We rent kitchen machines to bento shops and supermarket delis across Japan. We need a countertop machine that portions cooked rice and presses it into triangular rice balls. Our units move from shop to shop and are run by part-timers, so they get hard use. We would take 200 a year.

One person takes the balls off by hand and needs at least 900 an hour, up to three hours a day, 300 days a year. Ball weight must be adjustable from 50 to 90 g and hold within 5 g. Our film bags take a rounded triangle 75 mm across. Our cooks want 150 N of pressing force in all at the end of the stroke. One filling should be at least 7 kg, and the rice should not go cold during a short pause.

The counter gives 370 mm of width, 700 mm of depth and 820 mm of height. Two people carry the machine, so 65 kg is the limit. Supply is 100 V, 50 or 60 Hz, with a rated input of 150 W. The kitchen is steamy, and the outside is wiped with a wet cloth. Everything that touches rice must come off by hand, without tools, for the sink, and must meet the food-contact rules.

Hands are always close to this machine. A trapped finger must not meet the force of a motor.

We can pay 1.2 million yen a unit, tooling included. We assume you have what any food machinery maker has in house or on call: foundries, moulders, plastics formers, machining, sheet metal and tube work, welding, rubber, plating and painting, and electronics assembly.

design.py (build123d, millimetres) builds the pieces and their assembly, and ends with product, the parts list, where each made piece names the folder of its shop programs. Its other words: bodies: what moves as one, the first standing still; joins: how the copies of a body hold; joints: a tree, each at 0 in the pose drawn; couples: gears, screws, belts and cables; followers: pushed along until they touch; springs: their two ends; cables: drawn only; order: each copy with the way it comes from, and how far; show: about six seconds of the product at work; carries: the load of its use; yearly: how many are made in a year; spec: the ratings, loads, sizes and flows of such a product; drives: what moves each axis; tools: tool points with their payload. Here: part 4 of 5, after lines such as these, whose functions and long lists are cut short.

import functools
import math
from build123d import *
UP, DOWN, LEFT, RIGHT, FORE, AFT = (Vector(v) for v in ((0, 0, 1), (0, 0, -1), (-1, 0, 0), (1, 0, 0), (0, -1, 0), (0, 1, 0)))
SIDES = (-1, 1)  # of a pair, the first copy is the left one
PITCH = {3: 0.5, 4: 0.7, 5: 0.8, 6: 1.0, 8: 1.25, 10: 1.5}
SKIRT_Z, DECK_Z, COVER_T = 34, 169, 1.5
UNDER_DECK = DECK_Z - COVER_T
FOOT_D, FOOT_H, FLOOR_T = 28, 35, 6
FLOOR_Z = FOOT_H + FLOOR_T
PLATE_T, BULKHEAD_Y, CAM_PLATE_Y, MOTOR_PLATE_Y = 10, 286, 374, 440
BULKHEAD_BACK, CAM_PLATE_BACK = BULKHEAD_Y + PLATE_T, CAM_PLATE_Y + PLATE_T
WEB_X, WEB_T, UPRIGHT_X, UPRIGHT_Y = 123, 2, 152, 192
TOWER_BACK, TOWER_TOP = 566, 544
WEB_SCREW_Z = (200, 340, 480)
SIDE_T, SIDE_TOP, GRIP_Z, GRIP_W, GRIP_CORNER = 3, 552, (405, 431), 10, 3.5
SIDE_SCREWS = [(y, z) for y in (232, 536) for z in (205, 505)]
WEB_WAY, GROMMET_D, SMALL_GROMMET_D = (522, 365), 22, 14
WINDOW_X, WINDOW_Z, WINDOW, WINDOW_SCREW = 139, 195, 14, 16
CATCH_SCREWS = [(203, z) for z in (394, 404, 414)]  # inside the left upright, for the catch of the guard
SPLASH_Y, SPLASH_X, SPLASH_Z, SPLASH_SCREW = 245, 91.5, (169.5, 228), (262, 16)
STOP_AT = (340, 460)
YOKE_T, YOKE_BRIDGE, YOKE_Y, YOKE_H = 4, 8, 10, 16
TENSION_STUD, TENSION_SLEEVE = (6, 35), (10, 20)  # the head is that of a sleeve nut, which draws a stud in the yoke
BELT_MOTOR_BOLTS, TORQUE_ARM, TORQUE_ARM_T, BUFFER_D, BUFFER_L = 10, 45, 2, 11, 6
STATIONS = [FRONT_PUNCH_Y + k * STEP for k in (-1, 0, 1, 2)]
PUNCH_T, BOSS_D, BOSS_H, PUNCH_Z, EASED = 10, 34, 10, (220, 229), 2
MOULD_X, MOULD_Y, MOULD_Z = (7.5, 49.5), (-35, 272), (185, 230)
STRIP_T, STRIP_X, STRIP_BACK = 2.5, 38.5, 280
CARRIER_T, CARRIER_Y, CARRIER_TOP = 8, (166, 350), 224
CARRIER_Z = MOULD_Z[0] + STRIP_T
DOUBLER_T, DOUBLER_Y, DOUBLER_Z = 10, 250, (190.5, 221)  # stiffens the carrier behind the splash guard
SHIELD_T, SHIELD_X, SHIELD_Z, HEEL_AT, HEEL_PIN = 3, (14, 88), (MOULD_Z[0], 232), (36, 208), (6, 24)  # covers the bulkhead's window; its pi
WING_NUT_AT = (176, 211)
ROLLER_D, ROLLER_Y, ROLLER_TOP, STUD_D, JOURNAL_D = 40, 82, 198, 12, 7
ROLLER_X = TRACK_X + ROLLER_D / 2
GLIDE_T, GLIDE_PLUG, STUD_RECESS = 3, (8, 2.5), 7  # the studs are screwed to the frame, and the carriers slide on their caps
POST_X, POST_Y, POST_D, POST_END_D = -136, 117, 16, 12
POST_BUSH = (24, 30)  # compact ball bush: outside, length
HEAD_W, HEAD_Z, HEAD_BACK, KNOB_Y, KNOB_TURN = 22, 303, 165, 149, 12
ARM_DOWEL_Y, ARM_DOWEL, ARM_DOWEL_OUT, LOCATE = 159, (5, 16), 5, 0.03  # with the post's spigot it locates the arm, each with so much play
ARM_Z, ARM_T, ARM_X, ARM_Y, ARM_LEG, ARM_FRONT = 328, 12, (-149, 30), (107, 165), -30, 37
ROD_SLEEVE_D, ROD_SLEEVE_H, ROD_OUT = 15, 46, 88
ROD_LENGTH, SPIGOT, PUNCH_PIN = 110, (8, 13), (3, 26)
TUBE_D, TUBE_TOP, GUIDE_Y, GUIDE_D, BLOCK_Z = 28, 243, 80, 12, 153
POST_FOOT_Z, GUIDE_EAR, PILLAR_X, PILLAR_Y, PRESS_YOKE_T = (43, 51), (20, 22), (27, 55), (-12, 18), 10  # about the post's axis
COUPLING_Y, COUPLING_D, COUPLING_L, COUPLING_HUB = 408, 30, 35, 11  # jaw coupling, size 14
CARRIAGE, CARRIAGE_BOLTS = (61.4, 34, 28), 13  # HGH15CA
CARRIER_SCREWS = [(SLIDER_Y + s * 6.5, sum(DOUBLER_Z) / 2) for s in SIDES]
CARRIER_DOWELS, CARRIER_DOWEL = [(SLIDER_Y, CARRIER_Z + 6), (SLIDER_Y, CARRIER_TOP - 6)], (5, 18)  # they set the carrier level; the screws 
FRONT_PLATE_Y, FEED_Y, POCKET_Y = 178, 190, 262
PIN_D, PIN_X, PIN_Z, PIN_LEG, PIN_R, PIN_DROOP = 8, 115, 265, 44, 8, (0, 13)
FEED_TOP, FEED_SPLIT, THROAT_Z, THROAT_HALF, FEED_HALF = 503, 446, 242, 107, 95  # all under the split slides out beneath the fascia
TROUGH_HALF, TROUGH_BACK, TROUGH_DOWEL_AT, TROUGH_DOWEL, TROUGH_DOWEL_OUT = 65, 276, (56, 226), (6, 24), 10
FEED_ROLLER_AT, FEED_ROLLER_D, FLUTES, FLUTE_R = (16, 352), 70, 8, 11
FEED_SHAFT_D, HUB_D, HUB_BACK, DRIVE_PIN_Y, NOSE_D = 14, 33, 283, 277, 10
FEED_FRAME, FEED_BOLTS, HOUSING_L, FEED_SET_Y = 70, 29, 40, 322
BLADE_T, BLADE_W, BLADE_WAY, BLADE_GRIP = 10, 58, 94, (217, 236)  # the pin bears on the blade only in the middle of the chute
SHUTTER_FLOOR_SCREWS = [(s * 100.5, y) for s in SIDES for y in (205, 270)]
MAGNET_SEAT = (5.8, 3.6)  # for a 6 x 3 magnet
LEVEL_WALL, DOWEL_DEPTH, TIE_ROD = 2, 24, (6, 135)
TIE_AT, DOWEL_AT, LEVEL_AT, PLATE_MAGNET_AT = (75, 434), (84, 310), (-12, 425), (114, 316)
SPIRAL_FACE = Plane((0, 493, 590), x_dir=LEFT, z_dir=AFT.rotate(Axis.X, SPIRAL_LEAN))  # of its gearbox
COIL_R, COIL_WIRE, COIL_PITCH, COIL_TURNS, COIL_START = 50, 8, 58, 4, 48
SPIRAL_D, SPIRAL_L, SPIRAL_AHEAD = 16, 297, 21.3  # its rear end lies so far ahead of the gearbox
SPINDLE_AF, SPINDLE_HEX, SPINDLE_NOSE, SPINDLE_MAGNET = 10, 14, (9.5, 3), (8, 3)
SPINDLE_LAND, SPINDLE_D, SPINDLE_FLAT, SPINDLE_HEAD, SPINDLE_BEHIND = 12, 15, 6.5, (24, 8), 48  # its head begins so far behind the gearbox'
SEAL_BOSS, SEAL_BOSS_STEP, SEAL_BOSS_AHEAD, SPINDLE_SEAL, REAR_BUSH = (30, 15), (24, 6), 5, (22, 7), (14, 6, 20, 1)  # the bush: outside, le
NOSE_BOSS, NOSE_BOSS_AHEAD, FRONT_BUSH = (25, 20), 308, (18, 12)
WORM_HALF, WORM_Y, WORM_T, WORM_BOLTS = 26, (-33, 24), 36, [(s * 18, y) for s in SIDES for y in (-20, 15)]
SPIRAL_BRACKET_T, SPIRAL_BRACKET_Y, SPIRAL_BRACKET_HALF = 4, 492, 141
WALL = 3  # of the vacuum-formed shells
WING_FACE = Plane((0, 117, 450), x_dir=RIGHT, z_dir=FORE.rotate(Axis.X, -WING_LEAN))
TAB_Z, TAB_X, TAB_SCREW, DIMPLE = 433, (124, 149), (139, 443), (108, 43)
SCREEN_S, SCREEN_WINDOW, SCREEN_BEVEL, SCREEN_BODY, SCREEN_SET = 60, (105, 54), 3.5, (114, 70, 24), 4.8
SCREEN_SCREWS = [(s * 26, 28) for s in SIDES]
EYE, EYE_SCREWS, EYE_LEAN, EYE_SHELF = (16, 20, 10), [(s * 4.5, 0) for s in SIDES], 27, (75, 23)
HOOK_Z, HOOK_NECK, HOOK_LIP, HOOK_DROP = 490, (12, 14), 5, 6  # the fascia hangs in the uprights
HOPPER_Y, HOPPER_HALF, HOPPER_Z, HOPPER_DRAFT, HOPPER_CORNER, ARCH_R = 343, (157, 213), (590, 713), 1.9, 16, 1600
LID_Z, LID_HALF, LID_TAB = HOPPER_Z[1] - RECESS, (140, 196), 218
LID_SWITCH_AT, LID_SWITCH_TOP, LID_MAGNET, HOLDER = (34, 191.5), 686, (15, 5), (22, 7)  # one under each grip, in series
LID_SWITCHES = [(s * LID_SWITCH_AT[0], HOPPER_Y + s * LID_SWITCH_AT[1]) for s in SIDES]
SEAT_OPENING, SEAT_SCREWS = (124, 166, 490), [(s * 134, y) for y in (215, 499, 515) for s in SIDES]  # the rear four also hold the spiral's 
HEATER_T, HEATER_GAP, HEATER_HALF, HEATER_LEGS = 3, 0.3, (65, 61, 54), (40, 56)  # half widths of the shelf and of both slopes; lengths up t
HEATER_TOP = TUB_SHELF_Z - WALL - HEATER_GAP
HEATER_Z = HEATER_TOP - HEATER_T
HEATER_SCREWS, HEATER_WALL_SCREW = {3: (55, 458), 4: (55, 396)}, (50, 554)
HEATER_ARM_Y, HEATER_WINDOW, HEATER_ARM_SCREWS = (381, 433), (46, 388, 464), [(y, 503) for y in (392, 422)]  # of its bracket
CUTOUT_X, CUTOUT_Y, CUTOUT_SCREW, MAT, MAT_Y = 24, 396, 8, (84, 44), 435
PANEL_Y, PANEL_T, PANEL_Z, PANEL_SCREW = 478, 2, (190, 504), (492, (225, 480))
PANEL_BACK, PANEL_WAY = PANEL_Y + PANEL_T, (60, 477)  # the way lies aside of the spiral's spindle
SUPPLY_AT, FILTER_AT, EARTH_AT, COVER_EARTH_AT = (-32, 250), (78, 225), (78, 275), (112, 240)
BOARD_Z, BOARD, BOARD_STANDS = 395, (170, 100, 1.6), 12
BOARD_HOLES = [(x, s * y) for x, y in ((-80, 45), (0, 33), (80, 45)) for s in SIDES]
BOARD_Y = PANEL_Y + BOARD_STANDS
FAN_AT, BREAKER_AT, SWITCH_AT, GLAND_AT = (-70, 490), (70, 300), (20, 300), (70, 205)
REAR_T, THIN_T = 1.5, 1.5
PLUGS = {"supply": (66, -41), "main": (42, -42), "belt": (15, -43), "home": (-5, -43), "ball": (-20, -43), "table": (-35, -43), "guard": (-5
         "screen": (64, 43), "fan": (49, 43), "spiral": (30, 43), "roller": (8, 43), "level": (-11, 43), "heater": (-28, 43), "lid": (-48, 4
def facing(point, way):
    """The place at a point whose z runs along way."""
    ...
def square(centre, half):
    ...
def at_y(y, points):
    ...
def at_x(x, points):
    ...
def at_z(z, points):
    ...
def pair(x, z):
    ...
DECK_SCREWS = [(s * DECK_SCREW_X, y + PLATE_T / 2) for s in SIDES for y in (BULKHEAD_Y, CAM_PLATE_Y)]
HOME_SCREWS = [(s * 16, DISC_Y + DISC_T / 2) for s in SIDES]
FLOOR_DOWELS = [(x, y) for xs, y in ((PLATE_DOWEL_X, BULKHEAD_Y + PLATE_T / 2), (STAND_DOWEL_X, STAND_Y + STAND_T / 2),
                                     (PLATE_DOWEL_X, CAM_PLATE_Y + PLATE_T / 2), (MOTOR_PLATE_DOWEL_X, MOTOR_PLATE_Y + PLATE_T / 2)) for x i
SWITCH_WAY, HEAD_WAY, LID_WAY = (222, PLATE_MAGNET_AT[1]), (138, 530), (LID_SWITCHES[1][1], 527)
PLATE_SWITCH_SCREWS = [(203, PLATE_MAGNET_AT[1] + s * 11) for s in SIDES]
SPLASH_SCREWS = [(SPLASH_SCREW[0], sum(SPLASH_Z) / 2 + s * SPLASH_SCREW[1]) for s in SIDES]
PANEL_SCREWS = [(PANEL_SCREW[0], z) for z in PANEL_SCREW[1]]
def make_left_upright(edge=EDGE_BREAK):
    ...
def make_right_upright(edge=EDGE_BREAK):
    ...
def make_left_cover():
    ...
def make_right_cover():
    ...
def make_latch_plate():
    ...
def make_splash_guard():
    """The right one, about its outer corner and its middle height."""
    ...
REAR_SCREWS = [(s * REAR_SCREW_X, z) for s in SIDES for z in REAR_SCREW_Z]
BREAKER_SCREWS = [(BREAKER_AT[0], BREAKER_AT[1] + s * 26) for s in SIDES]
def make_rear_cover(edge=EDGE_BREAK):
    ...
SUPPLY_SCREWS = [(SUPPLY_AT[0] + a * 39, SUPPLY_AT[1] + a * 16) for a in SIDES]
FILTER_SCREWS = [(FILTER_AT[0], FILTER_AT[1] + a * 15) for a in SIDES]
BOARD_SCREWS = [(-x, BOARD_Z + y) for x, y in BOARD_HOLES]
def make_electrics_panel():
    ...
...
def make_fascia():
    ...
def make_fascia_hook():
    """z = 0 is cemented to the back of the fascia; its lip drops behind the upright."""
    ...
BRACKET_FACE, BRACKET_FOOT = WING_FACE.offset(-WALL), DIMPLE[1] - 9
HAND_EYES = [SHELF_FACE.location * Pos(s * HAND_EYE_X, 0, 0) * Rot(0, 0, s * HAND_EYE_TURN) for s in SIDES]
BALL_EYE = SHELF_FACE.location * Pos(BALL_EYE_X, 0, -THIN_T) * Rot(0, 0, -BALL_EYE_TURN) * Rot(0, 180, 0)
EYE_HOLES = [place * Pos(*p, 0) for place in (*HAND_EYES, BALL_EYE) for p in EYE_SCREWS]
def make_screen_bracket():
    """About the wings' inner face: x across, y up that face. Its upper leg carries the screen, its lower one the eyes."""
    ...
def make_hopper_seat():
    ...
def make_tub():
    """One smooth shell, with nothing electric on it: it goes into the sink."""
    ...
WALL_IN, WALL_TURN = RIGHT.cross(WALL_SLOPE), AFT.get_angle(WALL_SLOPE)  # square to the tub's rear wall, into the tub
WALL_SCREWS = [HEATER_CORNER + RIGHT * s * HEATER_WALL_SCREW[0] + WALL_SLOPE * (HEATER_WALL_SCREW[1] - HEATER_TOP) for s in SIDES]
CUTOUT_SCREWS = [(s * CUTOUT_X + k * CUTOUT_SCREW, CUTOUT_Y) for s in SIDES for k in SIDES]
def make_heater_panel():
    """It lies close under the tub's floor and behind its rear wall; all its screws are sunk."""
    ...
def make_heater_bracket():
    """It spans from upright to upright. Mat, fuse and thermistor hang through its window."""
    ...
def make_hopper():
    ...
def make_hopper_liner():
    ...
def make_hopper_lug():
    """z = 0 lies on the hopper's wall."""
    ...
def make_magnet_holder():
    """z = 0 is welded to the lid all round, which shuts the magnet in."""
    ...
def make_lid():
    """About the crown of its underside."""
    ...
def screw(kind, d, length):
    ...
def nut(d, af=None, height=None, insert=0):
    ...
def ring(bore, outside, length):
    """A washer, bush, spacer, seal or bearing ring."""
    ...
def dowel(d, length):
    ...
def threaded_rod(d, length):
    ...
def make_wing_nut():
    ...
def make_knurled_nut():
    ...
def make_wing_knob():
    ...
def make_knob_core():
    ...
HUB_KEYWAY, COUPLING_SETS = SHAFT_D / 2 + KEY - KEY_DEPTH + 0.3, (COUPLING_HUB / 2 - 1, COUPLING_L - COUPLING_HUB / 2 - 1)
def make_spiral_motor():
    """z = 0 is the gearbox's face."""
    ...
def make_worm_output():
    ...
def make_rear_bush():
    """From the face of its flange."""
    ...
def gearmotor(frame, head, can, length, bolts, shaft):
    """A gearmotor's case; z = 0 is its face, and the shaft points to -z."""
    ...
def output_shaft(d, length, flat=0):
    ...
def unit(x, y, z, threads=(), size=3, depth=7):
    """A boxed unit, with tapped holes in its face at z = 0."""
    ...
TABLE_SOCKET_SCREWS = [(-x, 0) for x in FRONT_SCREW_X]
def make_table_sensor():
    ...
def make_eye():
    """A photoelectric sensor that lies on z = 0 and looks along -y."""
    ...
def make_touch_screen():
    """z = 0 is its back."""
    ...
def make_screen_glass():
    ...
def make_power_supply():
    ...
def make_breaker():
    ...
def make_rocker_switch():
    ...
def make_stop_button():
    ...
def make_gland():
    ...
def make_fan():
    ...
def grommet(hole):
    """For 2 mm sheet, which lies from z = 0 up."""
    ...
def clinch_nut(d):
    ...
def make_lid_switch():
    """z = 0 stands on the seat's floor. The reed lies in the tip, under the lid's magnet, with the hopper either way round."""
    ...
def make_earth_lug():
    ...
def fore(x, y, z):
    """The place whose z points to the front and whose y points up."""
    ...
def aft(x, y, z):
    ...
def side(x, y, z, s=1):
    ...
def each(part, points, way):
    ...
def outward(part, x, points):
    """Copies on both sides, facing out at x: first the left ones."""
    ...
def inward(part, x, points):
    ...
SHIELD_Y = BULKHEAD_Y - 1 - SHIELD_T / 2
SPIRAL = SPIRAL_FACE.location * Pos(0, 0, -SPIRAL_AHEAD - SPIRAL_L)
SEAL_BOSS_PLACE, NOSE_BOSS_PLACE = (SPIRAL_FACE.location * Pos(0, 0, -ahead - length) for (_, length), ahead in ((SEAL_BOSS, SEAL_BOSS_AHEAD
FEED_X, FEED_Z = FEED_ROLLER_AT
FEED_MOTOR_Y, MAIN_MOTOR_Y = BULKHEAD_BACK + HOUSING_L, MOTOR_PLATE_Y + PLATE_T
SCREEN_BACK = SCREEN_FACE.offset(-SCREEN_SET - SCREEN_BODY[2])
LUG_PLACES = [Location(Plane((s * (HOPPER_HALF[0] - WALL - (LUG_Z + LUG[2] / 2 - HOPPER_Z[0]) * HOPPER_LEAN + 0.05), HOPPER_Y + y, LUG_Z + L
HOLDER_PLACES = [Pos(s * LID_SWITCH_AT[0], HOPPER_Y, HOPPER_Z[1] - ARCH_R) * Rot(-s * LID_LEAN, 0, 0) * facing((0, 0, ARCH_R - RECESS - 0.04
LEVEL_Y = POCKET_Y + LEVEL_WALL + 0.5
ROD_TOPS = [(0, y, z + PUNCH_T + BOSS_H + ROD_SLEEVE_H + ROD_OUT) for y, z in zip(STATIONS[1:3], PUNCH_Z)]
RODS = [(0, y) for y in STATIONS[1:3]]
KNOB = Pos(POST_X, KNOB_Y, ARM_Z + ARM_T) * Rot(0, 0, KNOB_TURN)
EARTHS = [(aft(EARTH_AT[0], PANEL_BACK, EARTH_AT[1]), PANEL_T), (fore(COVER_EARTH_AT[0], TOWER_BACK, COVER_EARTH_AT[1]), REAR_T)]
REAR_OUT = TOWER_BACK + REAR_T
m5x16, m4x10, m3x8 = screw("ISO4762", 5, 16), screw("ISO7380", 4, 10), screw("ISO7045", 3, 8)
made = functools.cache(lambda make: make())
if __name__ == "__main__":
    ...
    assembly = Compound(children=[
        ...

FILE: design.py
        *[side(s * (MOULD_X[1] + CARRIER_T / 2) - CARRIER_T / 2, 0, 0) * made(make_carrier_arm) for s in SIDES],  # Carrier arm
        *[side(s * (MOULD_X[1] + CARRIER_T + DOUBLER_T / 2) - DOUBLER_T / 2, 0, 0) * made(make_carrier_doubler) for s in SIDES],  # Carrier doubler
        *[Pos(0, SHIELD_Y, 0) * Rot(0, 0, 90 - 90 * s) * fore(0, 0, 0) * made(make_carrier_shield) for s in SIDES],  # Carrier shield
        *each(dowel(*HEEL_PIN), at_y(SHIELD_Y + SHIELD_T / 2, pair(*HEEL_AT)), FORE),  # Heel pin
        *outward(screw("ISO4762", 6, 30), MOULD_X[1] + CARRIER_T + DOUBLER_T, CARRIER_SCREWS),  # Carrier screw
        *inward(dowel(*CARRIER_DOWEL), MOULD_X[1] + CARRIER_T - 0.5, CARRIER_DOWELS),  # Carrier dowel
        *[Pos(0, 0, CARRIER_Z - STRIP_T / 2) * Rot(0, 90 - 90 * s, 0) * made(make_carrier_strip) for s in SIDES],  # Carrier strip
        *[Pos(s * ROLLER_X, ROLLER_Y, DECK_Z) * made(make_roller_stud) for s in SIDES],  # Roller stud
        *each(screw("ISO4762", 4, 16), at_z(DECK_Z + STUD_H - STUD_RECESS, pair(ROLLER_X, ROLLER_Y)), UP),  # Stud screw
        *[Pos(s * ROLLER_X, ROLLER_Y, DECK_Z + STUD_H - GLIDE_PLUG[1]) * made(make_glide) for s in SIDES],  # Glide
        *[Pos(s * ROLLER_X, ROLLER_Y, MOULD_Z[0]) * made(make_roller_pin) for s in SIDES],  # Roller pin
        *[Pos(s * ROLLER_X, ROLLER_Y, CARRIER_Z + 0.05) * made(make_side_roller) for s in SIDES],  # Side roller
        *each(ring(4.3, 9, 0.8), at_z(ROLLER_TOP + 0.2, pair(ROLLER_X, ROLLER_Y)), UP),  # Roller washer
        *each(screw("ISO4017", 4, 8), at_z(ROLLER_TOP + 1, pair(ROLLER_X, ROLLER_Y)), UP),  # Roller screw
        make_left_mould(),  # Left mould-1
        make_right_mould(),  # Right mould-1
        *outward(threaded_rod(5, 30), MOULD_X[1] + 16, [WING_NUT_AT]),  # Mould stud
        *[side(s * (MOULD_X[1] + CARRIER_T), *WING_NUT_AT, s) * Rot(0, 0, 60) * made(make_wing_nut) for s in SIDES],  # Wing nut

        Pos(POST_X, POST_Y, PRESS_YOKE_Z) * make_press_yoke(),  # Press yoke-1
        Pos(POST_X, POST_Y, POST_FOOT_Z[0]) * make_post_foot(),  # Post foot-1
        *each(screw("ISO4762", 6, 25), [(POST_X + x, POST_Y + y, PRESS_YOKE_Z + PRESS_YOKE_T) for x, y in YOKE_SCREWS], UP),  # Yoke screw
        Pos(POST_X, GUIDE_Y, POST_FOOT_Z[0] + 1) * ring(GUIDE_D, GUIDE_D + 2, 20),  # Guide bush-1
        Pos(POST_X, POST_Y, RELIEF_Z[0]) * make_relief_spring(),  # Relief spring-1
        Pos(POST_X, POST_Y, POST_FOOT_Z[0]) * make_post(),  # Post-1
        side(POST_X - 14, POST_Y, POST_PINS[0]) * dowel(4, 28),  # Foot pin-1
        Pos(POST_X, GUIDE_Y, FLOOR_Z) * make_guide_rod(),  # Guide rod-1
        Pos(0, 0, BLOCK_Z) * make_guide_block(),  # Guide block-1
        *each(screw("ISO4762", 5, 20), at_z(UNDER_DECK - 6, BLOCK_SCREWS), UP),  # Block screw
        Pos(POST_X, POST_Y, TUBE_Z) * make_guide_tube(),  # Guide tube-1
        *each(ring(POST_D, *POST_BUSH), [(POST_X, POST_Y, z) for z in (TUBE_Z, TUBE_TOP - POST_BUSH[1])], UP),  # Post bush
        Pos(POST_X, POST_Y, DECK_Z) * make_post_sleeve(),  # Post sleeve-1
        Pos(POST_X, POST_Y, TUBE_TOP) * ring(POST_D - 0.5, TUBE_D + 0.6, 4),  # Wiper-1
        Pos(POST_X, POST_Y, HEAD_Z) * make_post_head(),  # Post head-1
        side(POST_X - HEAD_W / 2, POST_Y, POST_PINS[1]) * dowel(4, HEAD_W),  # Head pin-1
        facing((POST_X, ARM_DOWEL_Y, ARM_Z + ARM_DOWEL_OUT), DOWN) * dowel(*ARM_DOWEL),  # Arm dowel-1
        Pos(POST_X, KNOB_Y, ARM_Z + ARM_T + 16) * threaded_rod(8, 50),  # Knob stud-1
        Pos(0, 0, ARM_Z) * make_press_arm(),  # Press arm-1
        KNOB * make_wing_knob(),  # Wing knob-1
        KNOB * Pos(0, 0, 21) * make_knob_core(),  # Knob core-1
        Pos(0, STATIONS[1], PUNCH_Z[0]) * make_finish_punch(),  # Finish punch-1
        Pos(0, STATIONS[2], PUNCH_Z[1]) * make_preform_punch(),  # Preform punch-1
        *each(threaded_rod(10, ROD_LENGTH), ROD_TOPS, UP),  # Punch rod
        *[Pos(0, y, z + PUNCH_T + BOSS_H - SPIGOT[1]) * made(make_rod_sleeve) for y, z in zip(STATIONS[1:3], PUNCH_Z)],  # Rod sleeve
        *each(dowel(*PUNCH_PIN), [(0, y + BOSS_D / 2 - 0.5, z + PUNCH_T + BOSS_H / 2) for y, z in zip(STATIONS[1:3], PUNCH_Z)], FORE),  # Punch pin
        *each(nut(10), at_z(ARM_Z, RODS), DOWN),  # Setting nut
        *each(ring(10.5, 24, 2), at_z(ARM_Z + ARM_T, RODS), UP),  # Rod washer
        *each(nut(10, insert=3), at_z(ARM_Z + ARM_T + 2, RODS), UP),  # Lock nut

        aft(FEED_X, BULKHEAD_BACK, FEED_Z) * make_feed_housing(),  # Feed housing-1
        aft(FEED_X, FEED_SHAFT_Y, FEED_Z) * make_feed_shaft(),  # Feed shaft-1
        aft(FEED_X, BULKHEAD_BACK, FEED_Z) * ring(20, 27, 12),  # Feed bearing inner-1
        aft(FEED_X, BULKHEAD_BACK, FEED_Z) * ring(27.5, 42, 12),  # Feed bearing outer-1
        aft(FEED_X, BULKHEAD_Y + 1, FEED_Z) * ring(19.2, 32.4, 7),  # Lip seal-1
        side(FEED_X - 14, DRIVE_PIN_Y, FEED_Z) * dowel(5, 28),  # Drive pin-1
        Pos(FEED_X, FEED_SET_Y, FEED_Z + 13) * screw("ISO4026", 5, 8),  # Feed set screw-1
        aft(FEED_X, FEED_MOTOR_Y, FEED_Z) * gearmotor(FEED_FRAME, 42, 52, 130, FEED_BOLTS, 12),  # Roller motor-1
        aft(FEED_X, FEED_MOTOR_Y, FEED_Z) * output_shaft(12, 23, 1),  # Roller motor shaft-1
        *each(screw("ISO4762", 5, 90), at_y(FEED_MOTOR_Y + 42, square(FEED_ROLLER_AT, FEED_BOLTS)), AFT),  # Feed motor screw
        aft(FEED_X, FEED_Y + 1, FEED_Z) * make_feed_roller(),  # Feed roller-1
        fore(0, POCKET_Y - 0.5, 0) * make_comb(),  # Comb-1
        make_spiral_bracket(),  # Spiral bracket-1
        *each(screw("ISO7045", 4, 12), at_z(SEAT_FLOOR + SPIRAL_BRACKET_T, SEAT_SCREWS[2:]), UP),  # Spiral bracket screw
        SPIRAL_FACE.location * make_spiral_motor(),  # Spiral motor-1
        SPIRAL_FACE.location * Pos(0, 0, 0.1) * make_worm_output(),  # Spiral motor shaft-1
        *each(screw("ISO4762", 5, 12), [WORM_BACK.from_local_coords((*p, SPIRAL_BRACKET_T)) for p in WORM_BOLTS], WORM_BACK.z_dir),  # Spiral motor screw
        SPIRAL * make_spiral_hub(),  # Spiral hub-1
        SPIRAL * Pos(0, 0, SPIRAL_L - SOCKET_DEPTH - SPINDLE_MAGNET[1]) * ring(0, *SPINDLE_MAGNET),  # Spiral magnet-1
        SPIRAL * Pos(0, 0, SPIRAL_L - SOCKET_DEPTH) * make_spindle(),  # Spindle-1
        *[SPIRAL * place * made(make_spiral_spoke) for place in SPOKES],  # Spiral spoke
        SPIRAL * Pos(0, 0, COIL_START) * make_spiral(),  # Spiral-1
        fore(0, BULKHEAD_Y, 0) * make_throat(),  # Throat-1
        Pos(0, 0, FEED_SPLIT) * make_trough(),  # Trough-1
        *each(dowel(*TROUGH_DOWEL), at_z(FEED_SPLIT - TROUGH_DOWEL_OUT, pair(*TROUGH_DOWEL_AT)), UP),  # Trough dowel
        *each(dowel(10, 30), at_y(BULKHEAD_BACK, pair(*DOWEL_AT)), FORE),  # Throat dowel
        Pos(0, 0, THROAT_Z - 2) * make_shutter_floor(),  # Shutter floor-1
        *each(screw("TAPPING", 3.5, 13), at_z(THROAT_Z - 2, SHUTTER_FLOOR_SCREWS), DOWN),  # Shutter floor screw
        *[Pos(0, 0, THROAT_Z + BLADE_T / 2 + 0.05) * Rot(0, 90 - 90 * s, 0) * made(make_shutter_blade) for s in SIDES],  # Shutter blade
        fore(0, FEED_Y, 0) * make_front_plate(),  # Front plate-1
        fore(PLATE_MAGNET_AT[0], FEED_Y + 3 - MAGNET_SEAT[1], PLATE_MAGNET_AT[1]) * ring(0, 6, 3),  # Plate magnet-1
        *each(threaded_rod(*TIE_ROD), at_y(BULKHEAD_BACK - TIE_ROD[1], pair(*TIE_AT)), FORE),  # Tie rod
        *each(made(make_knurled_nut), at_y(FRONT_PLATE_Y, pair(*TIE_AT)), FORE),  # Tie nut
        *[fore(s * PIN_X, BULKHEAD_BACK - 1, PIN_Z) * Rot(0, 0, 90 + s * (90 + droop)) * made(make_latch_pin) for s, droop in zip(SIDES, PIN_DROOP)],  # Latch pin
        aft(LEVEL_AT[0], LEVEL_Y, LEVEL_AT[1]) * ring(0, 12, 46),  # Level sensor-1
        aft(LEVEL_AT[0], BULKHEAD_BACK, LEVEL_AT[1]) * nut(12, 17, 4),  # Sensor nut-1

        make_left_upright(),  # Left upright-1
        make_right_upright(),  # Right upright-1
        *outward(screw("ISO7380", 5, 12), WEB_X + WEB_T, [(BULKHEAD_Y + PLATE_T / 2, z) for z in WEB_SCREW_Z]),  # Upright screw
        *each(screw("ISO7380", 5, 12), at_z(DECK_Z + WEB_T, DECK_SCREWS), UP),  # Deck screw
        fore(0, UPRIGHT_Y, 0) * make_latch_plate(),  # Latch plate-1
        *each(screw("ISO7045", 3, 5), at_x(-WEB_X, CATCH_SCREWS), RIGHT),  # Catch screw
        *each(clinch_nut(3), at_x(-WEB_X - WEB_T, CATCH_SCREWS), LEFT),  # Catch nut
        *[Pos(s * WEB_X, SPLASH_Y, sum(SPLASH_Z) / 2) * Rot(0, 90 - 90 * s, 0) * made(make_splash_guard) for s in SIDES],  # Splash guard
        *outward(screw("ISO7045", 3, 5), WEB_X + WEB_T, SPLASH_SCREWS),  # Splash screw
        *inward(clinch_nut(3), WEB_X - THIN_T, SPLASH_SCREWS),  # Splash nut
        aft(WINDOW_X, UPRIGHT_Y + WEB_T, WINDOW_Z) * make_table_sensor(),  # Table sensor-1
        fore(WINDOW_X, UPRIGHT_Y, WINDOW_Z - WINDOW_SCREW) * m3x8,  # Table sensor screw-1
        side(WEB_X, PLATE_SWITCH_SCREWS[0][0], PLATE_MAGNET_AT[1], -1) * unit((-4, 10), (-16, 16), (0, 12), [(0, s * 11) for s in SIDES]),  # Plate switch-1
        *each(m3x8, at_x(WEB_X + WEB_T, PLATE_SWITCH_SCREWS), RIGHT),  # Plate switch screw
        *outward(ring(4, 7.1, UPRIGHT_X - WEB_X), WEB_X, SIDE_SCREWS),  # Cover spacer
        *[*outward(grommet(GROMMET_D), WEB_X, [WEB_WAY]), aft(PANEL_WAY[0], PANEL_Y, PANEL_WAY[1]) * grommet(GROMMET_D)],  # Grommet
        *[place * grommet(SMALL_GROMMET_D) for place in (*(aft(s * HEAD_WAY[0], UPRIGHT_Y, HEAD_WAY[1]) for s in SIDES), side(WEB_X, *SWITCH_WAY), side(WEB_X, *LID_WAY))],  # Small grommet
        make_left_cover(),  # Left cover-1
        make_right_cover(),  # Right cover-1
        *outward(m4x10, UPRIGHT_X + SIDE_T, SIDE_SCREWS),  # Cover screw
        side(UPRIGHT_X + SIDE_T, *STOP_AT) * make_stop_button(),  # Stop button-1
        side(UPRIGHT_X, *STOP_AT, -1) * nut(16, 20, 4),  # Stop nut-1

        make_electrics_panel(),  # Electrics panel-1

        *outward(screw("ISO7380", 4, 6), WEB_X + WEB_T, PANEL_SCREWS),  # Panel screw
        *inward(clinch_nut(4), WEB_X - PANEL_T, PANEL_SCREWS),  # Panel nut
        aft(SUPPLY_AT[0], PANEL_BACK, SUPPLY_AT[1]) * make_power_supply(),  # Power supply-1
        aft(FILTER_AT[0], PANEL_BACK, FILTER_AT[1]) * unit((-20, 20), (-25, 25), (0, 28), [(0, s * 15) for s in SIDES]),  # Mains filter-1
        *each(screw("ISO7045", 3, 6), at_y(PANEL_Y, SUPPLY_SCREWS + FILTER_SCREWS), FORE),  # Supply screw
        *[place * Pos(0, 0, -t) * ring(0, 4, 12) for place, t in EARTHS],  # Earth stud
        *[place * made(make_earth_lug) for place, _ in EARTHS],  # Earth lug
        *[place * Pos(0, 0, 0.8) * nut(4) for place, _ in EARTHS],  # Earth nut
        *each(ring(3, 4.2, BOARD_STANDS), at_y(PANEL_Y, BOARD_SCREWS), AFT),  # Board spacer
        aft(0, BOARD_Y, BOARD_Z) * make_controller_board(),  # Controller board-1
        *each(m3x8, at_y(BOARD_Y + BOARD[2], BOARD_SCREWS), AFT),  # Board screw
        make_rear_cover(),  # Rear cover-1
        *each(screw("ISO7380", 4, 6), at_y(REAR_OUT, REAR_SCREWS), AFT),  # Rear screw
        *each(clinch_nut(4), at_y(TOWER_BACK - WEB_T, REAR_SCREWS), FORE),  # Rear nut
        fore(FAN_AT[0], TOWER_BACK, FAN_AT[1]) * make_fan(),  # Fan-1
        *each(screw("ISO7045", 4, 22), at_y(REAR_OUT, square(FAN_AT, 25)), AFT),  # Fan screw
        *each(nut(4), at_y(TOWER_BACK - 15, square(FAN_AT, 25)), FORE),  # Fan nut
        fore(BREAKER_AT[0], TOWER_BACK, BREAKER_AT[1]) * make_breaker(),  # Breaker-1
        *each(screw("ISO7045", 3, 6), at_y(REAR_OUT, BREAKER_SCREWS), AFT),  # Breaker screw
        aft(SWITCH_AT[0], REAR_OUT, SWITCH_AT[1]) * make_rocker_switch(),  # Mains switch-1
        aft(GLAND_AT[0], REAR_OUT, GLAND_AT[1]) * make_gland(),  # Gland-1
        fore(GLAND_AT[0], TOWER_BACK, GLAND_AT[1]) * nut(16, 20, 4),  # Gland nut-1

        Pos(0, HOPPER_Y, TOWER_TOP) * make_hopper_seat(),  # Hopper seat-1
        *each(screw("ISO7045", 4, 8), at_z(SEAT_FLOOR, SEAT_SCREWS[:2]), UP),  # Seat screw
        *each(clinch_nut(4), at_z(TOWER_TOP - WEB_T, sorted(SEAT_SCREWS)), DOWN),  # Seat nut
        *[Pos(x, y, SEAT_FLOOR) * made(make_lid_switch) for x, y in LID_SWITCHES],  # Lid switch
        *[Pos(x, y, TOWER_TOP - 4) * nut(8, 13, 4) for x, y in LID_SWITCHES],  # Switch nut
        make_fascia(),  # Fascia-1
        *[aft(s * WINDOW_X, UPRIGHT_Y, HOOK_Z) * made(make_fascia_hook) for s in SIDES],  # Fascia hook
        *each(screw("ISO7045", 5, 8), at_y(UPRIGHT_Y - WALL, pair(*TAB_SCREW)), FORE),  # Fascia screw
        *each(clinch_nut(5), at_y(UPRIGHT_Y + WEB_T, pair(*TAB_SCREW)), AFT),  # Fascia nut
        BRACKET_FACE.location * make_screen_bracket(),  # Screen bracket-1
        *each(screw("ISO10642", 3, 8), DIMPLES, WING_FACE.z_dir),  # Bracket screw
        *each(clinch_nut(3), [p - WING_FACE.z_dir * (WALL + THIN_T) for p in DIMPLES], -WING_FACE.z_dir),  # Bracket nut
        SCREEN_BACK.location * make_touch_screen(),  # Touch screen-1
        SCREEN_BACK.location * Pos(0, 0, SCREEN_BODY[2] - 0.6) * make_screen_glass(),  # Screen glass-1
        *each(screw("ISO7045", 3, 6), [SCREEN_BACK.from_local_coords((*p, -THIN_T)) for p in SCREEN_SCREWS], -SCREEN_BACK.z_dir),  # Screen screw
        *[place * made(make_eye) for place in HAND_EYES],  # Hand sensor
        BALL_EYE * made(make_eye),  # Ball sensor-1
        *[place * facing((0, 0, -THIN_T), DOWN) * screw("ISO7045", 3, 6) for place in EYE_HOLES],  # Eye screw
        make_heater_bracket(),  # Heater bracket-1
        *outward(screw("ISO7045", 3, 6), WEB_X + WEB_T, HEATER_ARM_SCREWS),  # Heater bracket screw
        *inward(clinch_nut(3), WEB_X - THIN_T, HEATER_ARM_SCREWS),  # Heater bracket nut
        make_heater_panel(),  # Heater panel-1
        Pos(0, MAT_Y, HEATER_Z - 1.5) * unit(*((-size / 2, size / 2) for size in MAT), (0, 1.5)),  # Heater mat-1
        facing((-CUTOUT_X, CUTOUT_Y, HEATER_Z), DOWN) * unit((-12, 12), (-5, 5), (0, 7), pair(CUTOUT_SCREW, 0), depth=6),  # Thermal fuse-1
        facing((CUTOUT_X, CUTOUT_Y, HEATER_Z), DOWN) * unit((-12, 12), (-5, 5), (0, 7), pair(CUTOUT_SCREW, 0), depth=6),  # Thermistor-1
        *each(screw("ISO10642", 3, 8), at_z(HEATER_TOP, CUTOUT_SCREWS), UP),  # Cut-out screw
        *[*each(screw("ISO10642", 3, 8), at_z(HEATER_TOP, pair(*HEATER_SCREWS[3])), UP), *each(screw("ISO10642", 3, 8), WALL_SCREWS, WALL_IN)],  # Heater screw
        *[*each(clinch_nut(3), at_z(HEATER_Z - THIN_T, pair(*HEATER_SCREWS[3])), DOWN), *each(clinch_nut(3), [p - WALL_IN * (HEATER_T + THIN_T) for p in WALL_SCREWS], -WALL_IN)],  # Heater nut
        *each(screw("ISO10642", 4, 8), at_z(HEATER_TOP, pair(*HEATER_SCREWS[4])), UP),  # Heater bolt
        *each(clinch_nut(4), at_z(HEATER_Z - THIN_T, pair(*HEATER_SCREWS[4])), DOWN),  # Heater bolt nut
        make_tub(),  # Tub-1
        SEAL_BOSS_PLACE * make_seal_boss(),  # Seal boss-1
        SEAL_BOSS_PLACE * Pos(0, 0, -REAR_BUSH[3]) * make_rear_bush(),  # Rear bush-1
        SEAL_BOSS_PLACE * Pos(0, 0, SEAL_BOSS[1] - SPINDLE_SEAL[1] - 0.5) * ring(SPINDLE_LAND - 0.8, SPINDLE_SEAL[0] + 0.4, SPINDLE_SEAL[1]),  # Spindle seal-1
        NOSE_BOSS_PLACE * make_nose_boss(),  # Nose boss-1
        NOSE_BOSS_PLACE * Pos(0, 0, NOSE_BOSS[1] - FRONT_BUSH[1]) * ring(SPIRAL_D, *FRONT_BUSH),  # Front bush-1
        Pos(0, HOPPER_Y, HOPPER_Z[0]) * make_hopper(),  # Hopper-1
        Pos(0, HOPPER_Y, HOPPER_Z[0]) * make_hopper_liner(),  # Hopper liner-1
        *[place * made(make_hopper_lug) for place in LUG_PLACES],  # Hopper lug
        Pos(0, HOPPER_Y, LID_Z) * make_lid(),  # Lid-1
        *[place * made(make_magnet_holder) for place in HOLDER_PLACES],  # Magnet holder
        *[place * Pos(0, 0, 0.1) * ring(0, *LID_MAGNET) for place in HOLDER_PLACES],  # Lid magnet
    ])


# ---------------------------------------------------------------- product

def copies(name, *numbers):
    return [f"{name}-{n}" for n in numbers]


def every(name, count):
    return copies(name, *range(1, count + 1))


def one_side(name, count, k):
    """The left (k = 1) or the right copies, of so many a side."""
    return copies(name, *range(1 + (k - 1) * count, 1 + k * count))


def put(names, way=None, travel=40, **more):
    names = [names] if isinstance(names, str) else names
    return {"put": names, **({"from": list(way), "travel": travel} if way is not None else {}), **more}


def group(name, way, travel, *steps):
    """What is built aside, and then put in as one."""
    return [{"group": name, "steps": list(steps)}, put("@" + name, way, travel)]


def thread(d, start, end, male=False, pitch=None):
    return {"male": male, "d": d, "pitch": pitch or PITCH[d], "from": list(start), "to": list(end)}


def face_threads(d, points, depth):
    return [thread(d, (*p, 0), (*p, depth)) for p in points]


def lead(d, *corners, finish="black rubber"):
    """A fixed lead along straight runs, its corners bent at three diameters."""
    points = [Vector(p) for p in corners]
    ways = [(b - a).normalized() for a, b in zip(points, points[1:])]
    through = [(points[0], ways[0])]
    for p, before, after in zip(points[1:], ways, ways[1:]):
        back = 3.3 * d * math.tan(math.radians(before.get_angle(after) / 2))
        through += [(p - before * back, before), (p + after * back, after)]
    through.append((points[-1], ways[-1]))
    return {"d": d, "finish": finish, "through": [["frame", [round(v, 2) for v in p], [round(v, 3) for v in way]] for p, way in through]}


def board_lead(plug, d, y, *corners):
    """A lead that leaves its plug on the board rearward, and turns at y."""
    x, z = -PLUGS[plug][0], BOARD_Z + PLUGS[plug][1]
    return lead(d, (x, BOARD_Y + BOARD[2], z), (x, y, z), *((x if a is None else a, b, c) for a, b, c in corners))


def eye_end(place, straight=22):
    """The last points of a lead that ends on the back of an eye."""
    return [tuple((place * Pos(0, EYE[1] / 2 + run, EYE[2] / 2)).position) for run in sorted({straight, 0}, reverse=True)]


STAINLESS, ALUMINIUM, ACETAL, STEEL, ALLOY = "stainless steel 304", "aluminium 6061-T6", "acetal (POM)", "mild steel S235", "alloy steel 42CrMo4"
BLUE_PAINT, BLUE, WHITE, CREAM, BRIGHT = "#232a80 paint", "#1b3585 plastic", "#f7f7f9 plastic", "#ebe8d6 plastic", "stainless steel"
MADE = {
    (STAINLESS, BRIGHT): ["Crumb tray", "Belt bed", "Bed rod", "Drum shaft", "Idler axle", "Tension yoke", "Tension screw", "Carrier arm", "Carrier strip", "Roller stud", "Guide rod",
                          "Guide tube", "Post head", "Rod sleeve", "Feed shaft", "Spiral hub", "Spiral spoke", "Spiral", "Shutter floor", "Latch pin", "Left upright", "Right upright",
                          "Latch plate", "Splash guard", "Rear cover", "Screen bracket", "Home disc", "Spring post", "Carrier doubler", "Carrier shield", "Spiral bracket",
                          "Torque arm", "Roller pin", "Heater bracket"],
    ("stainless steel 430", BRIGHT): ["Spindle"],  # magnetic
    ("stainless steel 420", BRIGHT): ["Post"],  # hardened, and ground to 16 h6 for its ball bushes, though drawn with play; the ends are annealed, then turned and drilled
    (ALUMINIUM, "black anodised aluminium"): ["Left cheek", "Right cheek"],
    (ALUMINIUM, "aluminium"): ["Press arm", "Bulkhead", "Cam plate", "Crank stand", "Motor plate", "Slider", "Post foot", "Guide block", "Feed housing", "Cam spacer", "Middle spacer"],
    ("aluminium 5052-H32", "#45454b paint"): ["Heater panel"],  # the dark coat radiates its heat into the tub
    (STEEL, "zinc steel"): ["Base plate", "Shutter lever", "Mould lever"],
    ("galvanised steel DX51D", "zinc steel"): ["Electrics panel"],
    ("steel DC01", BLUE_PAINT): ["Base cover", "Base hatch", "Side hatch", "Hatch strip", "Tension bracket"],
    ("steel C45", "blackened steel"): ["Crank shaft", "Crank", "Camshaft", "Cam washer"],
    (ALLOY, "blackened steel"): ["Shutter cam", "Mould cam", "Press yoke"],
    (ALLOY, "steel"): ["Diamond pin"],
    ("phosphor bronze", "bronze"): ["Lever bush"],
    ("spring steel", "steel"): ["Lever spring", "Relief spring"],
    (ACETAL, "#f6f5ee plastic"): ["Left mould", "Right mould", "Shutter blade", "Feed roller", "Drive drum", "Idler roller", "Comb"],
    (ACETAL, WHITE): ["Side roller", "Glide", "Post sleeve", "Finish punch", "Preform punch"],
    ("HDPE", CREAM): ["Throat", "Trough", "Front plate"],
    ("ABS", WHITE): ["Left cover", "Right cover"],
    ("ABS", BLUE): ["Fascia", "Fascia hook", "Hopper seat"],
    ("PP", WHITE): ["Tub", "Seal boss", "Nose boss", "Hopper", "Hopper liner", "Hopper lug", "Lid", "Magnet holder"],
    ("FR4", "green"): ["Controller board"],
}
STANDARD = {
    "ISO4762 M4x16": ["Bed screw", "Cheek screw", "Rail screw", "Stud screw", "Buffer screw"], "ISO4762 M4x30": ["Carriage screw"], "ISO4762 M5x10": ["Disc screw"], "ISO4762 M5x12": ["Spiral motor screw"],
    "ISO4762 M5x16": ["Floor screw"], "ISO4762 M5x20": ["Block screw"], "ISO4762 M5x55": ["Main motor screw"], "ISO4762 M5x90": ["Feed motor screw"], "ISO4762 M6x25": ["Yoke screw"], "ISO4762 M6x30": ["Carrier screw"],
    "ISO7380 M3x6": ["Side hatch screw"], "ISO7380 M4x6": ["Panel screw", "Rear screw"], "ISO7380 M4x10": ["Cover screw"], "ISO7380 M5x12": ["Upright screw", "Deck screw"],
    "ISO7380 M6x16": ["Cam roller screw"], "ISO7380 M6x20": ["Crank roller screw"], "ISO7045 M3x5": ["Splash screw", "Hatch screw", "Catch screw"], "ISO7045 M3x6": ["Supply screw", "Breaker screw", "Screen screw", "Eye screw", "Heater bracket screw"],
    "ISO7045 M3x8": ["Skirt screw", "Table sensor screw", "Plate switch screw", "Board screw"], "ISO7045 M3x10": ["Home screw"], "ISO7045 M4x8": ["Seat screw"], "ISO7045 M4x12": ["Spiral bracket screw"],
    "ISO7045 M4x10": ["Front screw"], "ISO7045 M4x22": ["Fan screw"], "ISO7045 M5x8": ["Fascia screw"], "ISO4017 M4x8": ["Roller screw"], "TAPPING 3.5x13": ["Shutter floor screw"],
    "ISO4026 M4x4": ["Drum set screw"], "ISO4026 M4x6": ["Key set screw"], "ISO4026 M5x8": ["Feed set screw"], "ISO7089 M4": ["Front washer", "Roller washer"],
    "ISO10642 M3x6": ["Belt motor screw"], "ISO10642 M3x8": ["Heater screw", "Cut-out screw"], "ISO10642 M4x8": ["Heater bolt"],
    "ISO4032 M4": ["Earth nut", "Fan nut"], "ISO4032 M10": ["Setting nut"], "ISO7040 M10": ["Lock nut"], "DIN315 M5": ["Wing nut"], "DIN466 M6": ["Tie nut"],
    "ROD M5x30": ["Mould stud"], "ROD M6x35": ["Tension stud"], "ROD M6x135": ["Tie rod"], "ROD M8x50": ["Knob stud"], f"ROD M10x{ROD_LENGTH}": ["Punch rod"], "DIN6799 6": ["Axle clip"],
    "ISO2338 3x26": ["Punch pin"], "ISO2338 4x22": ["Head pin"], "ISO2338 4x28": ["Foot pin"], "ISO2338 5x16": ["Floor dowel", "Arm dowel"], "ISO2338 5x18": ["Carrier dowel"], "ISO2338 5x28": ["Crank pin", "Drive pin"],
    "ISO2338 6x24": ["Heel pin", "Trough dowel"], "ISO2338 6x60": ["Drum pin"], "ISO2338 8x20": ["Mould pin"],
    "ISO2338 10x30": ["Throat dowel"], "ISO2338 10x90": ["Pivot pin"], "BEARING 6901": ["Drum bearing inner", "Drum bearing outer"], "BEARING 6902": ["Shaft bearing inner", "Shaft bearing outer"],
    "BEARING 6004": ["Feed bearing inner", "Feed bearing outer"], "STANDOFF M4x29": ["Cover spacer"], "STANDOFF M3x12": ["Board spacer"], "STUD M4x12": ["Earth stud"],
    "CLINCH M3": ["Hatch nut", "Splash nut", "Bracket nut", "Catch nut", "Heater nut", "Heater bracket nut"], "CLINCH M4": ["Panel nut", "Rear nut", "Seat nut", "Heater bolt nut"], "CLINCH M5": ["Fascia nut"],
    "MAGNET 6x3": ["Plate magnet"], "MAGNET 8x3": ["Spiral magnet"], "MAGNET 15x5": ["Lid magnet"], "SWITCH rocker": ["Mains switch"], "GLAND M16": ["Gland"],
}
MAIN_MOTOR, BELT_MOTOR = "geared DC motor 24 V 40 W, 80 mm, 120:1, with spring brake and encoder", "geared DC motor 24 V 10 W, 36 mm, 71:1, with encoder"
SPIRAL_MOTOR, ROLLER_MOTOR = "sealed worm-geared DC motor 24 V 30 W, 125:1, with hollow shaft, 15 mm D bore, and encoder", "geared DC motor 24 V 20 W, 70 mm, 60:1, with encoder"
TRACK_ROLLER = "track roller LR50/6, 6 x 19 x 9, sealed"
SCREEN, KNOB_UNIT, BLACK = "touch panel 4.5 inch 24 V 3 W", "ratchet wing knob M8", "black plastic"
UNITS = {  # name: what is bought, finish, grams, threads
    "Foot": ("rubber foot 28 x 35 with M6 stud", "black rubber", 45, [thread(6, (0, 0, FOOT_H), (0, 0, FOOT_H + 8), True)]),
    "Main motor": (MAIN_MOTOR, "dark grey paint", 2650, []), "Main motor shaft": (MAIN_MOTOR, "steel", 50, []),
    "Belt motor": (BELT_MOTOR, "steel", 370, face_threads(3, square((0, 0), BELT_MOTOR_BOLTS), 6)), "Belt motor shaft": (BELT_MOTOR, "steel", 15, []),
    "Spiral motor": (SPIRAL_MOTOR, "dark grey paint", 750, [thread(5, (*p, WORM_T), (*p, WORM_T - 10)) for p in WORM_BOLTS]), "Spiral motor shaft": (SPIRAL_MOTOR, "steel", 50, []),
    "Roller motor": (ROLLER_MOTOR, "dark grey paint", 1450, []), "Roller motor shaft": (ROLLER_MOTOR, "steel", 30, []),
    "Belt": ("polyurethane food belt 90 x 1, fabric back, plastic pin joint", "#e4e4de plastic", 70, []),  # opened at its joint, it is changed from above; drawn endless
    "Drum lagging": ("silicone roller sleeve 74 x 2 x 92", "#e4e4de plastic", 52, []),  # stretched 3 % over the drum
    "Buffer": ("rubber grommet 11 x 7", "black rubber", 1, []), "Buffer sleeve": ("stainless spacer 4.2 x 7 x 6", BRIGHT, 1.2, []), "Buffer washer": ("stainless washer 4.3 x 12 x 1", BRIGHT, 0.8, []),
    "Shutter pin": ("hardened stainless dowel ISO 8734 8 x 100", BRIGHT, 39, []),
    "Chain": ("roller chain ANSI 35, 44 links", "steel", 140, []),
    "Sprocket": ("sprocket ANSI 35, 20 teeth, bore 15 with keyway", "blackened steel", 200, [thread(4, (0, HUB_KEYWAY, 11), (0, 20, 11))]),
    "Coupling": ("jaw coupling size 14, 30 x 35, bores 15 with keyways, spider 64 Shore D, 16 N m", "aluminium", 50, [thread(4, (0, HUB_KEYWAY, z), (0, COUPLING_D / 2, z)) for z in COUPLING_SETS]),
    "Crank key": ("parallel key DIN 6885 A 5 x 5 x 28", "steel", 5, []), "Cam key": ("parallel key DIN 6885 A 5 x 5 x 16", "steel", 3, []),
    "Crank roller": (TRACK_ROLLER, "steel", 14, []), "Cam roller": (TRACK_ROLLER, "steel", 14, []),
    "Roller shim": ("shim ring 6 x 10 x 0.5", "steel", 0.2, []), "Disc washer": ("washer 5.3 x 20 x 1.5", "zinc steel", 3.5, []),
    "Rail": ("profile rail HGR15, 220 long", "steel", 320, []),
    "Carriage": ("ball carriage HGH15CA, preloaded", "steel", 180, [thread(4, (*p, CARRIAGE[2]), (*p, CARRIAGE[2] - 5)) for p in square((0, 0), CARRIAGE_BOLTS)]),
    "Guide bush": ("wrapped PTFE-lined bush 12 x 14 x 20", "bronze", 6, []), "Post bush": ("stainless compact ball bush 16 x 24 x 30, sealed", BRIGHT, 28, []),
    "Wiper": ("rod wiper seal 16 x 28 x 4, NBR", "black rubber", 2, []), "Lip seal": ("shaft lip seal 20 x 32 x 7, FKM", "black rubber", 8, []),
    "Spindle seal": ("shaft lip seal 12 x 22 x 7, food-grade FKM", "black rubber", 4, []),
    "Rear bush": ("food-grade polymer flange bush 12 x 14 x 7", "#2f5fa8 plastic", 0.7, []), "Front bush": ("food-grade polymer bush 16 x 18 x 12", "#2f5fa8 plastic", 0.9, []),
    "Rod washer": ("stainless washer 10.5 x 24 x 2", BRIGHT, 6, []),
    "Wing knob": (KNOB_UNIT, "#55585c plastic", 40, face_threads(8, [(0, 0)], 19)), "Knob core": (KNOB_UNIT, BRIGHT, 12, []),
    "Touch screen": (SCREEN, "#2c2c31 plastic", 200, face_threads(3, SCREEN_SCREWS, 7)), "Screen glass": (SCREEN, "#535a52 plastic", 10, []),
    "Table socket": ("panel socket for the delivery table, 3 poles", BLACK, 22, face_threads(4, TABLE_SOCKET_SCREWS, 10)),
    "Table sensor": ("photoelectric sensor 24 V, diffuse", BLACK, 15, face_threads(3, [(0, -WINDOW_SCREW)], 7)),
    "Ball sensor": ("photoelectric sensor 24 V, background suppression, range 300 mm", BLACK, 10, face_threads(3, EYE_SCREWS, 7)),
    "Hand sensor": ("photoelectric sensor 24 V, 30 degree fan, background suppression, range 300 mm, with a 0.2 A contact that is shut while the fan is clear", BLACK, 10, face_threads(3, EYE_SCREWS, 7)),
    "Home sensor": ("slot sensor 24 V", BLACK, 8, face_threads(3, [(x, 0) for x, _ in HOME_SCREWS], 5)),
    "Level sensor": ("capacitive sensor M12 x 1, 24 V", BRIGHT, 30, [thread(12, (0, 0, 0), (0, 0, 46), True, 1)]),
    "Sensor nut": ("thin nut M12 x 1", BRIGHT, 4, [thread(12, (0, 0, 0), (0, 0, 4), pitch=1)]),
    "Plate switch": ("reed interlock switch 24 V 0.5 A", BLACK, 10, face_threads(3, [(0, s * 11) for s in SIDES], 7)),
    "Lid switch": ("stem reed switch 8 x 139, M8 x 1, stainless, 24 V 0.5 A", BRIGHT, 30, [thread(8, (0, 0, 0), (0, 0, -12), True, 1)]),
    "Switch nut": ("thin nut M8 x 1", BRIGHT, 3, [thread(8, (0, 0, 0), (0, 0, 4), pitch=1)]),
    "Stop button": ("emergency stop button 16 mm, 24 V 2 A, latching", "#c0281e plastic", 18, [thread(16, (0, 0, 0), (0, 0, -24), True, 1)]),
    "Stop nut": ("thin nut M16 x 1", BLACK, 2, [thread(16, (0, 0, 0), (0, 0, 4), pitch=1)]),
    "Gland nut": ("gland lock nut M16 x 1.5", BLACK, 2, [thread(16, (0, 0, 0), (0, 0, 4), pitch=1.5)]),
    "Grommet": ("rubber grommet 22 x 18", "black rubber", 2, []), "Small grommet": ("rubber grommet 14 x 10", "black rubber", 1, []),
    "Power supply": ("enclosed power supply 100 V to 24 V 150 W, fused", "aluminium", 480, face_threads(3, [(SUPPLY_AT[0] - x, z - SUPPLY_AT[1]) for x, z in SUPPLY_SCREWS], 6)),
    "Mains filter": ("mains filter 250 V 3 A", "zinc steel", 110, face_threads(3, [(0, s * 15) for s in SIDES], 7)),
    "Breaker": ("earth-leakage circuit breaker 2 poles 100 V 5 A 15 mA", "#d8d8d2 plastic", 170, face_threads(3, [(0, s * 26) for s in SIDES], 7)),
    "Earth lug": ("ring terminal M4", "brass", 1, []),
    "Fan": ("fan 60 mm 24 V 2 W", BLACK, 45, []),
    "Heater mat": ("self-adhesive silicone heater mat 24 V 25 W, with a sealed 4-pole plug", "#b5482a plastic", 15, []),
    "Thermal fuse": ("thermal fuse 117 C in a screw-on holder", "#d8d8d2 plastic", 4, face_threads(3, pair(CUTOUT_SCREW, 0), 6)),
    "Thermistor": ("thermistor 10k in a screw-on holder", BLACK, 4, face_threads(3, pair(CUTOUT_SCREW, 0), 6)),
}
PIECES = {name: {"folder": name.lower().replace(" ", "_"), "material": material, "finish": finish} for (material, finish), names in MADE.items() for name in names}
PIECES |= {name: {"bought": size} for size, names in STANDARD.items() for name in names}
PIECES |= {name: {"bought": what, "finish": finish, "grams": grams, **({"threads": threads} if threads else {})} for name, (what, finish, grams, threads) in UNITS.items()}
PIECES["Bracket screw"] = {"bought": "ISO10642 M3x8", "finish": BLUE}  # its head is painted
WASHED = ["Front screw", "Front washer", "Bed screw", "Belt motor screw", "Drum set screw", "Drum pin", "Axle clip", "Roller screw", "Roller washer", "Mould stud", "Wing nut", "Head pin", "Knob stud", "Punch rod",
          "Setting nut", "Lock nut", "Drive pin", "Throat dowel", "Shutter floor screw", "Tie rod", "Tie nut", "Table sensor screw", "Splash screw", "Cover screw", "Rear screw", "Hatch screw", "Skirt screw",
          "Fascia screw", "Seat screw", "Heater screw", "Heater bolt", "Cut-out screw", "Side hatch screw", "Tension stud", "Punch pin", "Arm dowel", "Heel pin",
          "Trough dowel", "Spiral bracket screw", "Spiral motor screw", "Catch screw", "Stud screw", "Eye screw"]
for name in WASHED:  # what meets rice, steam or a wet cloth
    PIECES[name] |= {"material": STAINLESS, "finish": BRIGHT}
IN_STAINLESS = ["Splash nut", "Bracket nut", "Catch nut", "Heater nut", "Heater bracket nut", "Heater bolt nut", "Rear nut", "Seat nut", "Fascia nut", "Cover spacer", "Earth stud"]
for name in IN_STAINLESS:  # what is clinched into stainless sheet is of the hardened kind that is sold for it
    PIECES[name] |= {"material": "stainless steel 420", "finish": BRIGHT}
for name, material in {"Belt": "TPU", "Wiper": "rubber NBR", "Lip seal": "rubber FKM", "Spindle seal": "rubber FKM", "Buffer": "rubber NBR", "Rear bush": ACETAL, "Front bush": ACETAL,
                       "Grommet": "rubber EPDM", "Small grommet": "rubber EPDM", "Heater mat": "silicone", "Drum lagging": "silicone"}.items():
    PIECES[name]["material"] = material
# Screws, studs and rods of the drives are set with thread lock; the tension stud has a nylon patch at its free end. Neither is drawn
PIECES["Tension screw"]["threads"] = [thread(TENSION_STUD[0], (0, 0, TENSION_L), (0, 0, TENSION_L - TENSION_DEPTH - 2))]
PIECES["Tension yoke"]["threads"] = [thread(TENSION_STUD[0], (0, 0, 0), (0, YOKE_BRIDGE, 0))]
PIECES["Latch pin"]["threads"] = [thread(PIN_D, (0, 0, 0), (0, 0, 16), True)]
PIECES["Bulkhead"]["threads"] = [*face_threads(PIN_D, pair(PIN_X, PIN_Z), PLATE_T), *face_threads(TIE_ROD[0], pair(*TIE_AT), PLATE_T), thread(12, (*LEVEL_AT, 0), (*LEVEL_AT, PLATE_T), pitch=1)]
PIECES["Post head"]["threads"] = face_threads(8, [(0, KNOB_Y - POST_Y)], ARM_Z - HEAD_Z)
PIECES["Rod sleeve"]["threads"] = [thread(10, (0, 0, SPIGOT[1] + ROD_SLEEVE_H), (0, 0, SPIGOT[1] + ROD_SLEEVE_H - 25))]
for s, hand in zip(SIDES, ("Left", "Right")):
    PIECES[f"{hand} mould"]["threads"] = [thread(5, (s * MOULD_X[1], *WING_NUT_AT), (s * (MOULD_X[1] - 15), *WING_NUT_AT))]

HANDS = dict(enumerate(("left", "right"), 1))
LEVER_BODIES = {f"{hand} {kind.lower()} lever": (kind, k, k + 2 * n) for n, kind in enumerate(("Shutter", "Mould")) for k, hand in HANDS.items()}

BODIES = {
    "frame": ["Base plate-1"],
    "crank": ["Crank shaft-1", "Crank-1", "Crank pin-1", "Crank roller-1", "Crank roller screw-1", "Roller shim-5", "Crank key-1", "Sprocket-1", "Coupling-1", "Main motor shaft-1",
              *copies("Key set screw", 1, 3, 4), *copies("Shaft bearing inner", 1, 3)],
    "camshaft": ["Camshaft-1", "Cam key-1", "Sprocket-2", "Key set screw-2", *every("Shutter cam", 2), *every("Mould cam", 2), *every("Cam spacer", 2), "Middle spacer-1", *every("Cam washer", 2),
                 "Home disc-1", "Disc washer-1", "Disc screw-1", *copies("Shaft bearing inner", 2, 4)],
    "post": ["Post-1", "Post foot-1", "Foot pin-1", "Guide bush-1", "Press yoke-1", "Post head-1", "Head pin-1", "Arm dowel-1", "Knob stud-1", "Press arm-1", "Wing knob-1", "Knob core-1", "Finish punch-1", "Preform punch-1",
             *(c for name in ("Yoke screw", "Punch rod", "Rod sleeve", "Punch pin", "Setting nut", "Rod washer", "Lock nut") for c in every(name, 2))],
    **{body: [f"{kind} lever-{k}", f"{kind} pin-{k}", *(f"{name}-{n}" for name in ("Lever bush", "Cam roller", "Cam roller screw", "Roller shim", "Spring post"))] for body, (kind, k, n) in LEVER_BODIES.items()},
    **{f"{hand} mould": [f"{hand.title()} mould-1", *one_side("Carriage screw", 4, k), *one_side("Carrier screw", 2, k), *one_side("Carrier dowel", 2, k),
                         *(f"{name}-{k}" for name in ("Carriage", "Slider", "Carrier arm", "Carrier doubler", "Carrier shield", "Heel pin", "Carrier strip", "Roller pin", "Roller washer", "Roller screw", "Mould stud", "Wing nut"))]
       for k, hand in HANDS.items()},
    **{f"{hand} side roller": [f"Side roller-{k}"] for k, hand in HANDS.items()},
    **{f"{hand} blade": [f"Shutter blade-{k}"] for k, hand in HANDS.items()},
    "drum": ["Drive drum-1", "Drum lagging-1", "Drum shaft-1", "Drum pin-1", *every("Drum bearing inner", 2), "Drum set screw-1", "Belt motor shaft-1"],
    "idler": ["Idler roller-1"],
    "spiral": ["Spiral motor shaft-1", "Spindle-1", "Spiral hub-1", "Spiral magnet-1", "Spiral-1", *every("Spiral spoke", len(SPOKES))],
    "roller": ["Feed shaft-1", "Feed bearing inner-1", "Drive pin-1", "Feed set screw-1", "Roller motor shaft-1", "Feed roller-1"],
    "hopper": ["Hopper-1", "Hopper liner-1", *every("Hopper lug", 4)],
    "lid": ["Lid-1", *every("Magnet holder", 2), *every("Lid magnet", 2)],
    "tray": ["Crumb tray-1"],
}

JOINS = [
    ["Tension bracket-1", "Base cover-1", "weld"], ["Latch plate-1", "Left upright-1", "weld"], *([copy, "Base cover-1", "weld"] for copy in every("Hatch strip", 4)),
    *([copy, "Base plate-1", "press"] for name in ("Floor dowel", "Diamond pin") for copy in every(name, len(FLOOR_DOWELS) // 2)),
    *([f"Bed rod-{k}", "Belt bed-1", "weld"] for k in (1, 2, 3)),
    ["Drum lagging-1", "Drive drum-1", "press"], ["Drum shaft-1", "Drive drum-1", "press"], ["Drum pin-1", "Drum shaft-1", "press"],
    *(join for k, hand in HANDS.items() for join in ([f"Drum bearing inner-{k}", "Drum shaft-1", "press"], [f"Drum bearing outer-{k}", f"{hand.title()} cheek-1", "press"])),
    ["Crank pin-1", "Crank shaft-1", "press"], ["Crank pin-1", "Crank-1", "press"], ["Crank key-1", "Crank shaft-1", "press"], ["Cam key-1", "Camshaft-1", "press"],
    *([f"Shaft bearing inner-{k}", shaft, "press"] for k, shaft in enumerate(("Crank shaft-1", "Camshaft-1") * 2, 1)),
    *([f"Shaft bearing outer-{k}", plate, "press"] for k, plate in enumerate(("Crank stand-1", "Bulkhead-1", "Cam plate-1", "Cam plate-1"), 1)),
    *([copy, f"{kind} lever-{k}", "press"] for kind, k, n in LEVER_BODIES.values() for copy in (f"{kind} pin-{k}", f"Lever bush-{n}", f"Spring post-{n}")),
    *([copy, "Bulkhead-1", "press"] for copy in (*every("Pivot pin", 2), *every("Throat dowel", 2), "Lip seal-1")),
    *(join for k in (1, 2) for join in (
        *([f"Carrier {name}-{k}", f"Carrier arm-{k}", "weld"] for name in ("strip", "doubler", "shield")), [f"Heel pin-{k}", f"Carrier shield-{k}", "weld"], [f"Roller pin-{k}", f"Carrier strip-{k}", "weld"],
        [f"Glide-{k}", f"Roller stud-{k}", "press"], *([copy, f"Slider-{k}", "press"] for copy in one_side("Carrier dowel", 2, k)),
        [f"Post bush-{k}", "Guide tube-1", "press"], [f"Punch pin-{k}", f"Rod sleeve-{k}", "press"], [f"Trough dowel-{k}", "Trough-1", "press"])),
    ["Drive pin-1", "Feed shaft-1", "press"], ["Feed bearing inner-1", "Feed shaft-1", "press"], ["Feed bearing outer-1", "Feed housing-1", "press"], ["Trough-1", "Throat-1", "rests"],
    *([f"Punch rod-{k}", f"Rod sleeve-{k}", "glue"] for k in (1, 2)),  # high-strength thread lock
    ["Guide bush-1", "Post foot-1", "press"], ["Foot pin-1", "Post-1", "press"], ["Foot pin-1", "Post foot-1", "press"],
    ["Head pin-1", "Post-1", "press"], ["Head pin-1", "Post head-1", "press"], ["Arm dowel-1", "Post head-1", "press"],
    ["Guide tube-1", "Guide block-1", "press"], ["Post sleeve-1", "Guide tube-1", "press"], ["Wiper-1", "Post sleeve-1", "press"],
    *([spoke, other, "weld"] for spoke in every("Spiral spoke", len(SPOKES)) for other in ("Spiral hub-1", "Spiral-1")),
    ["Spiral magnet-1", "Spiral hub-1", "glue"], ["Spiral magnet-1", "Spindle-1", "magnet"],
    *([boss, "Tub-1", "weld"] for boss in ("Seal boss-1", "Nose boss-1")),  # hot air
    ["Rear bush-1", "Seal boss-1", "press"], ["Spindle seal-1", "Seal boss-1", "press"], ["Front bush-1", "Nose boss-1", "press"],
    *([copy, "Heater bracket-1", "press"] for copy in (*every("Heater nut", 4), *every("Heater bolt nut", 2), *every("Heater bracket nut", 4))),
    ["Plate magnet-1", "Front plate-1", "press"],  # the seat's mouth is then heat-staked over it
    ["Screen glass-1", "Touch screen-1", "glue"],
    *([f"Cover spacer-{k}", f"{'Left' if k < 5 else 'Right'} upright-1", "press"] for k in range(1, 9)),
    *([nut_copy, f"{hand.title()} upright-1", "press"] for k, hand in HANDS.items() for nut_copy in (f"Fascia nut-{k}", *one_side("Seat nut", 3, k), *one_side("Rear nut", 3, k))),
    *([nut_copy, f"Splash guard-{k}", "press"] for k in HANDS for nut_copy in one_side("Splash nut", 2, k)),
    *([nut_copy, sheet, "press"] for name, count, sheet in (("Hatch nut", 4, "Base cover-1"), ("Catch nut", 3, "Left upright-1"), ("Panel nut", 4, "Electrics panel-1"), ("Bracket nut", 2, "Screen bracket-1")) for nut_copy in every(name, count)),
    *([copy, "Electrics panel-1", "press"] for copy in (*every("Board spacer", len(BOARD_HOLES)), "Earth stud-1")),

    ["Earth stud-2", "Rear cover-1", "press"], ["Mains switch-1", "Rear cover-1", "snap"], ["Heater mat-1", "Heater panel-1", "glue"], ["Tub-1", "Hopper seat-1", "rests"],
    *([f"Fascia hook-{k}", "Fascia-1", "glue"] for k in HANDS),  # solvent cement
    *([copy, "Hopper-1", "weld"] for copy in ("Hopper liner-1", *every("Hopper lug", 4))), *([f"Magnet holder-{k}", "Lid-1", "weld"] for k in HANDS),  # hot air
]


def hinge(name, on, moves, at, axis, **more):
    return {"name": name, "type": "hinge", "on": on, "moves": moves, "at": list(at), "axis": list(axis), **more}
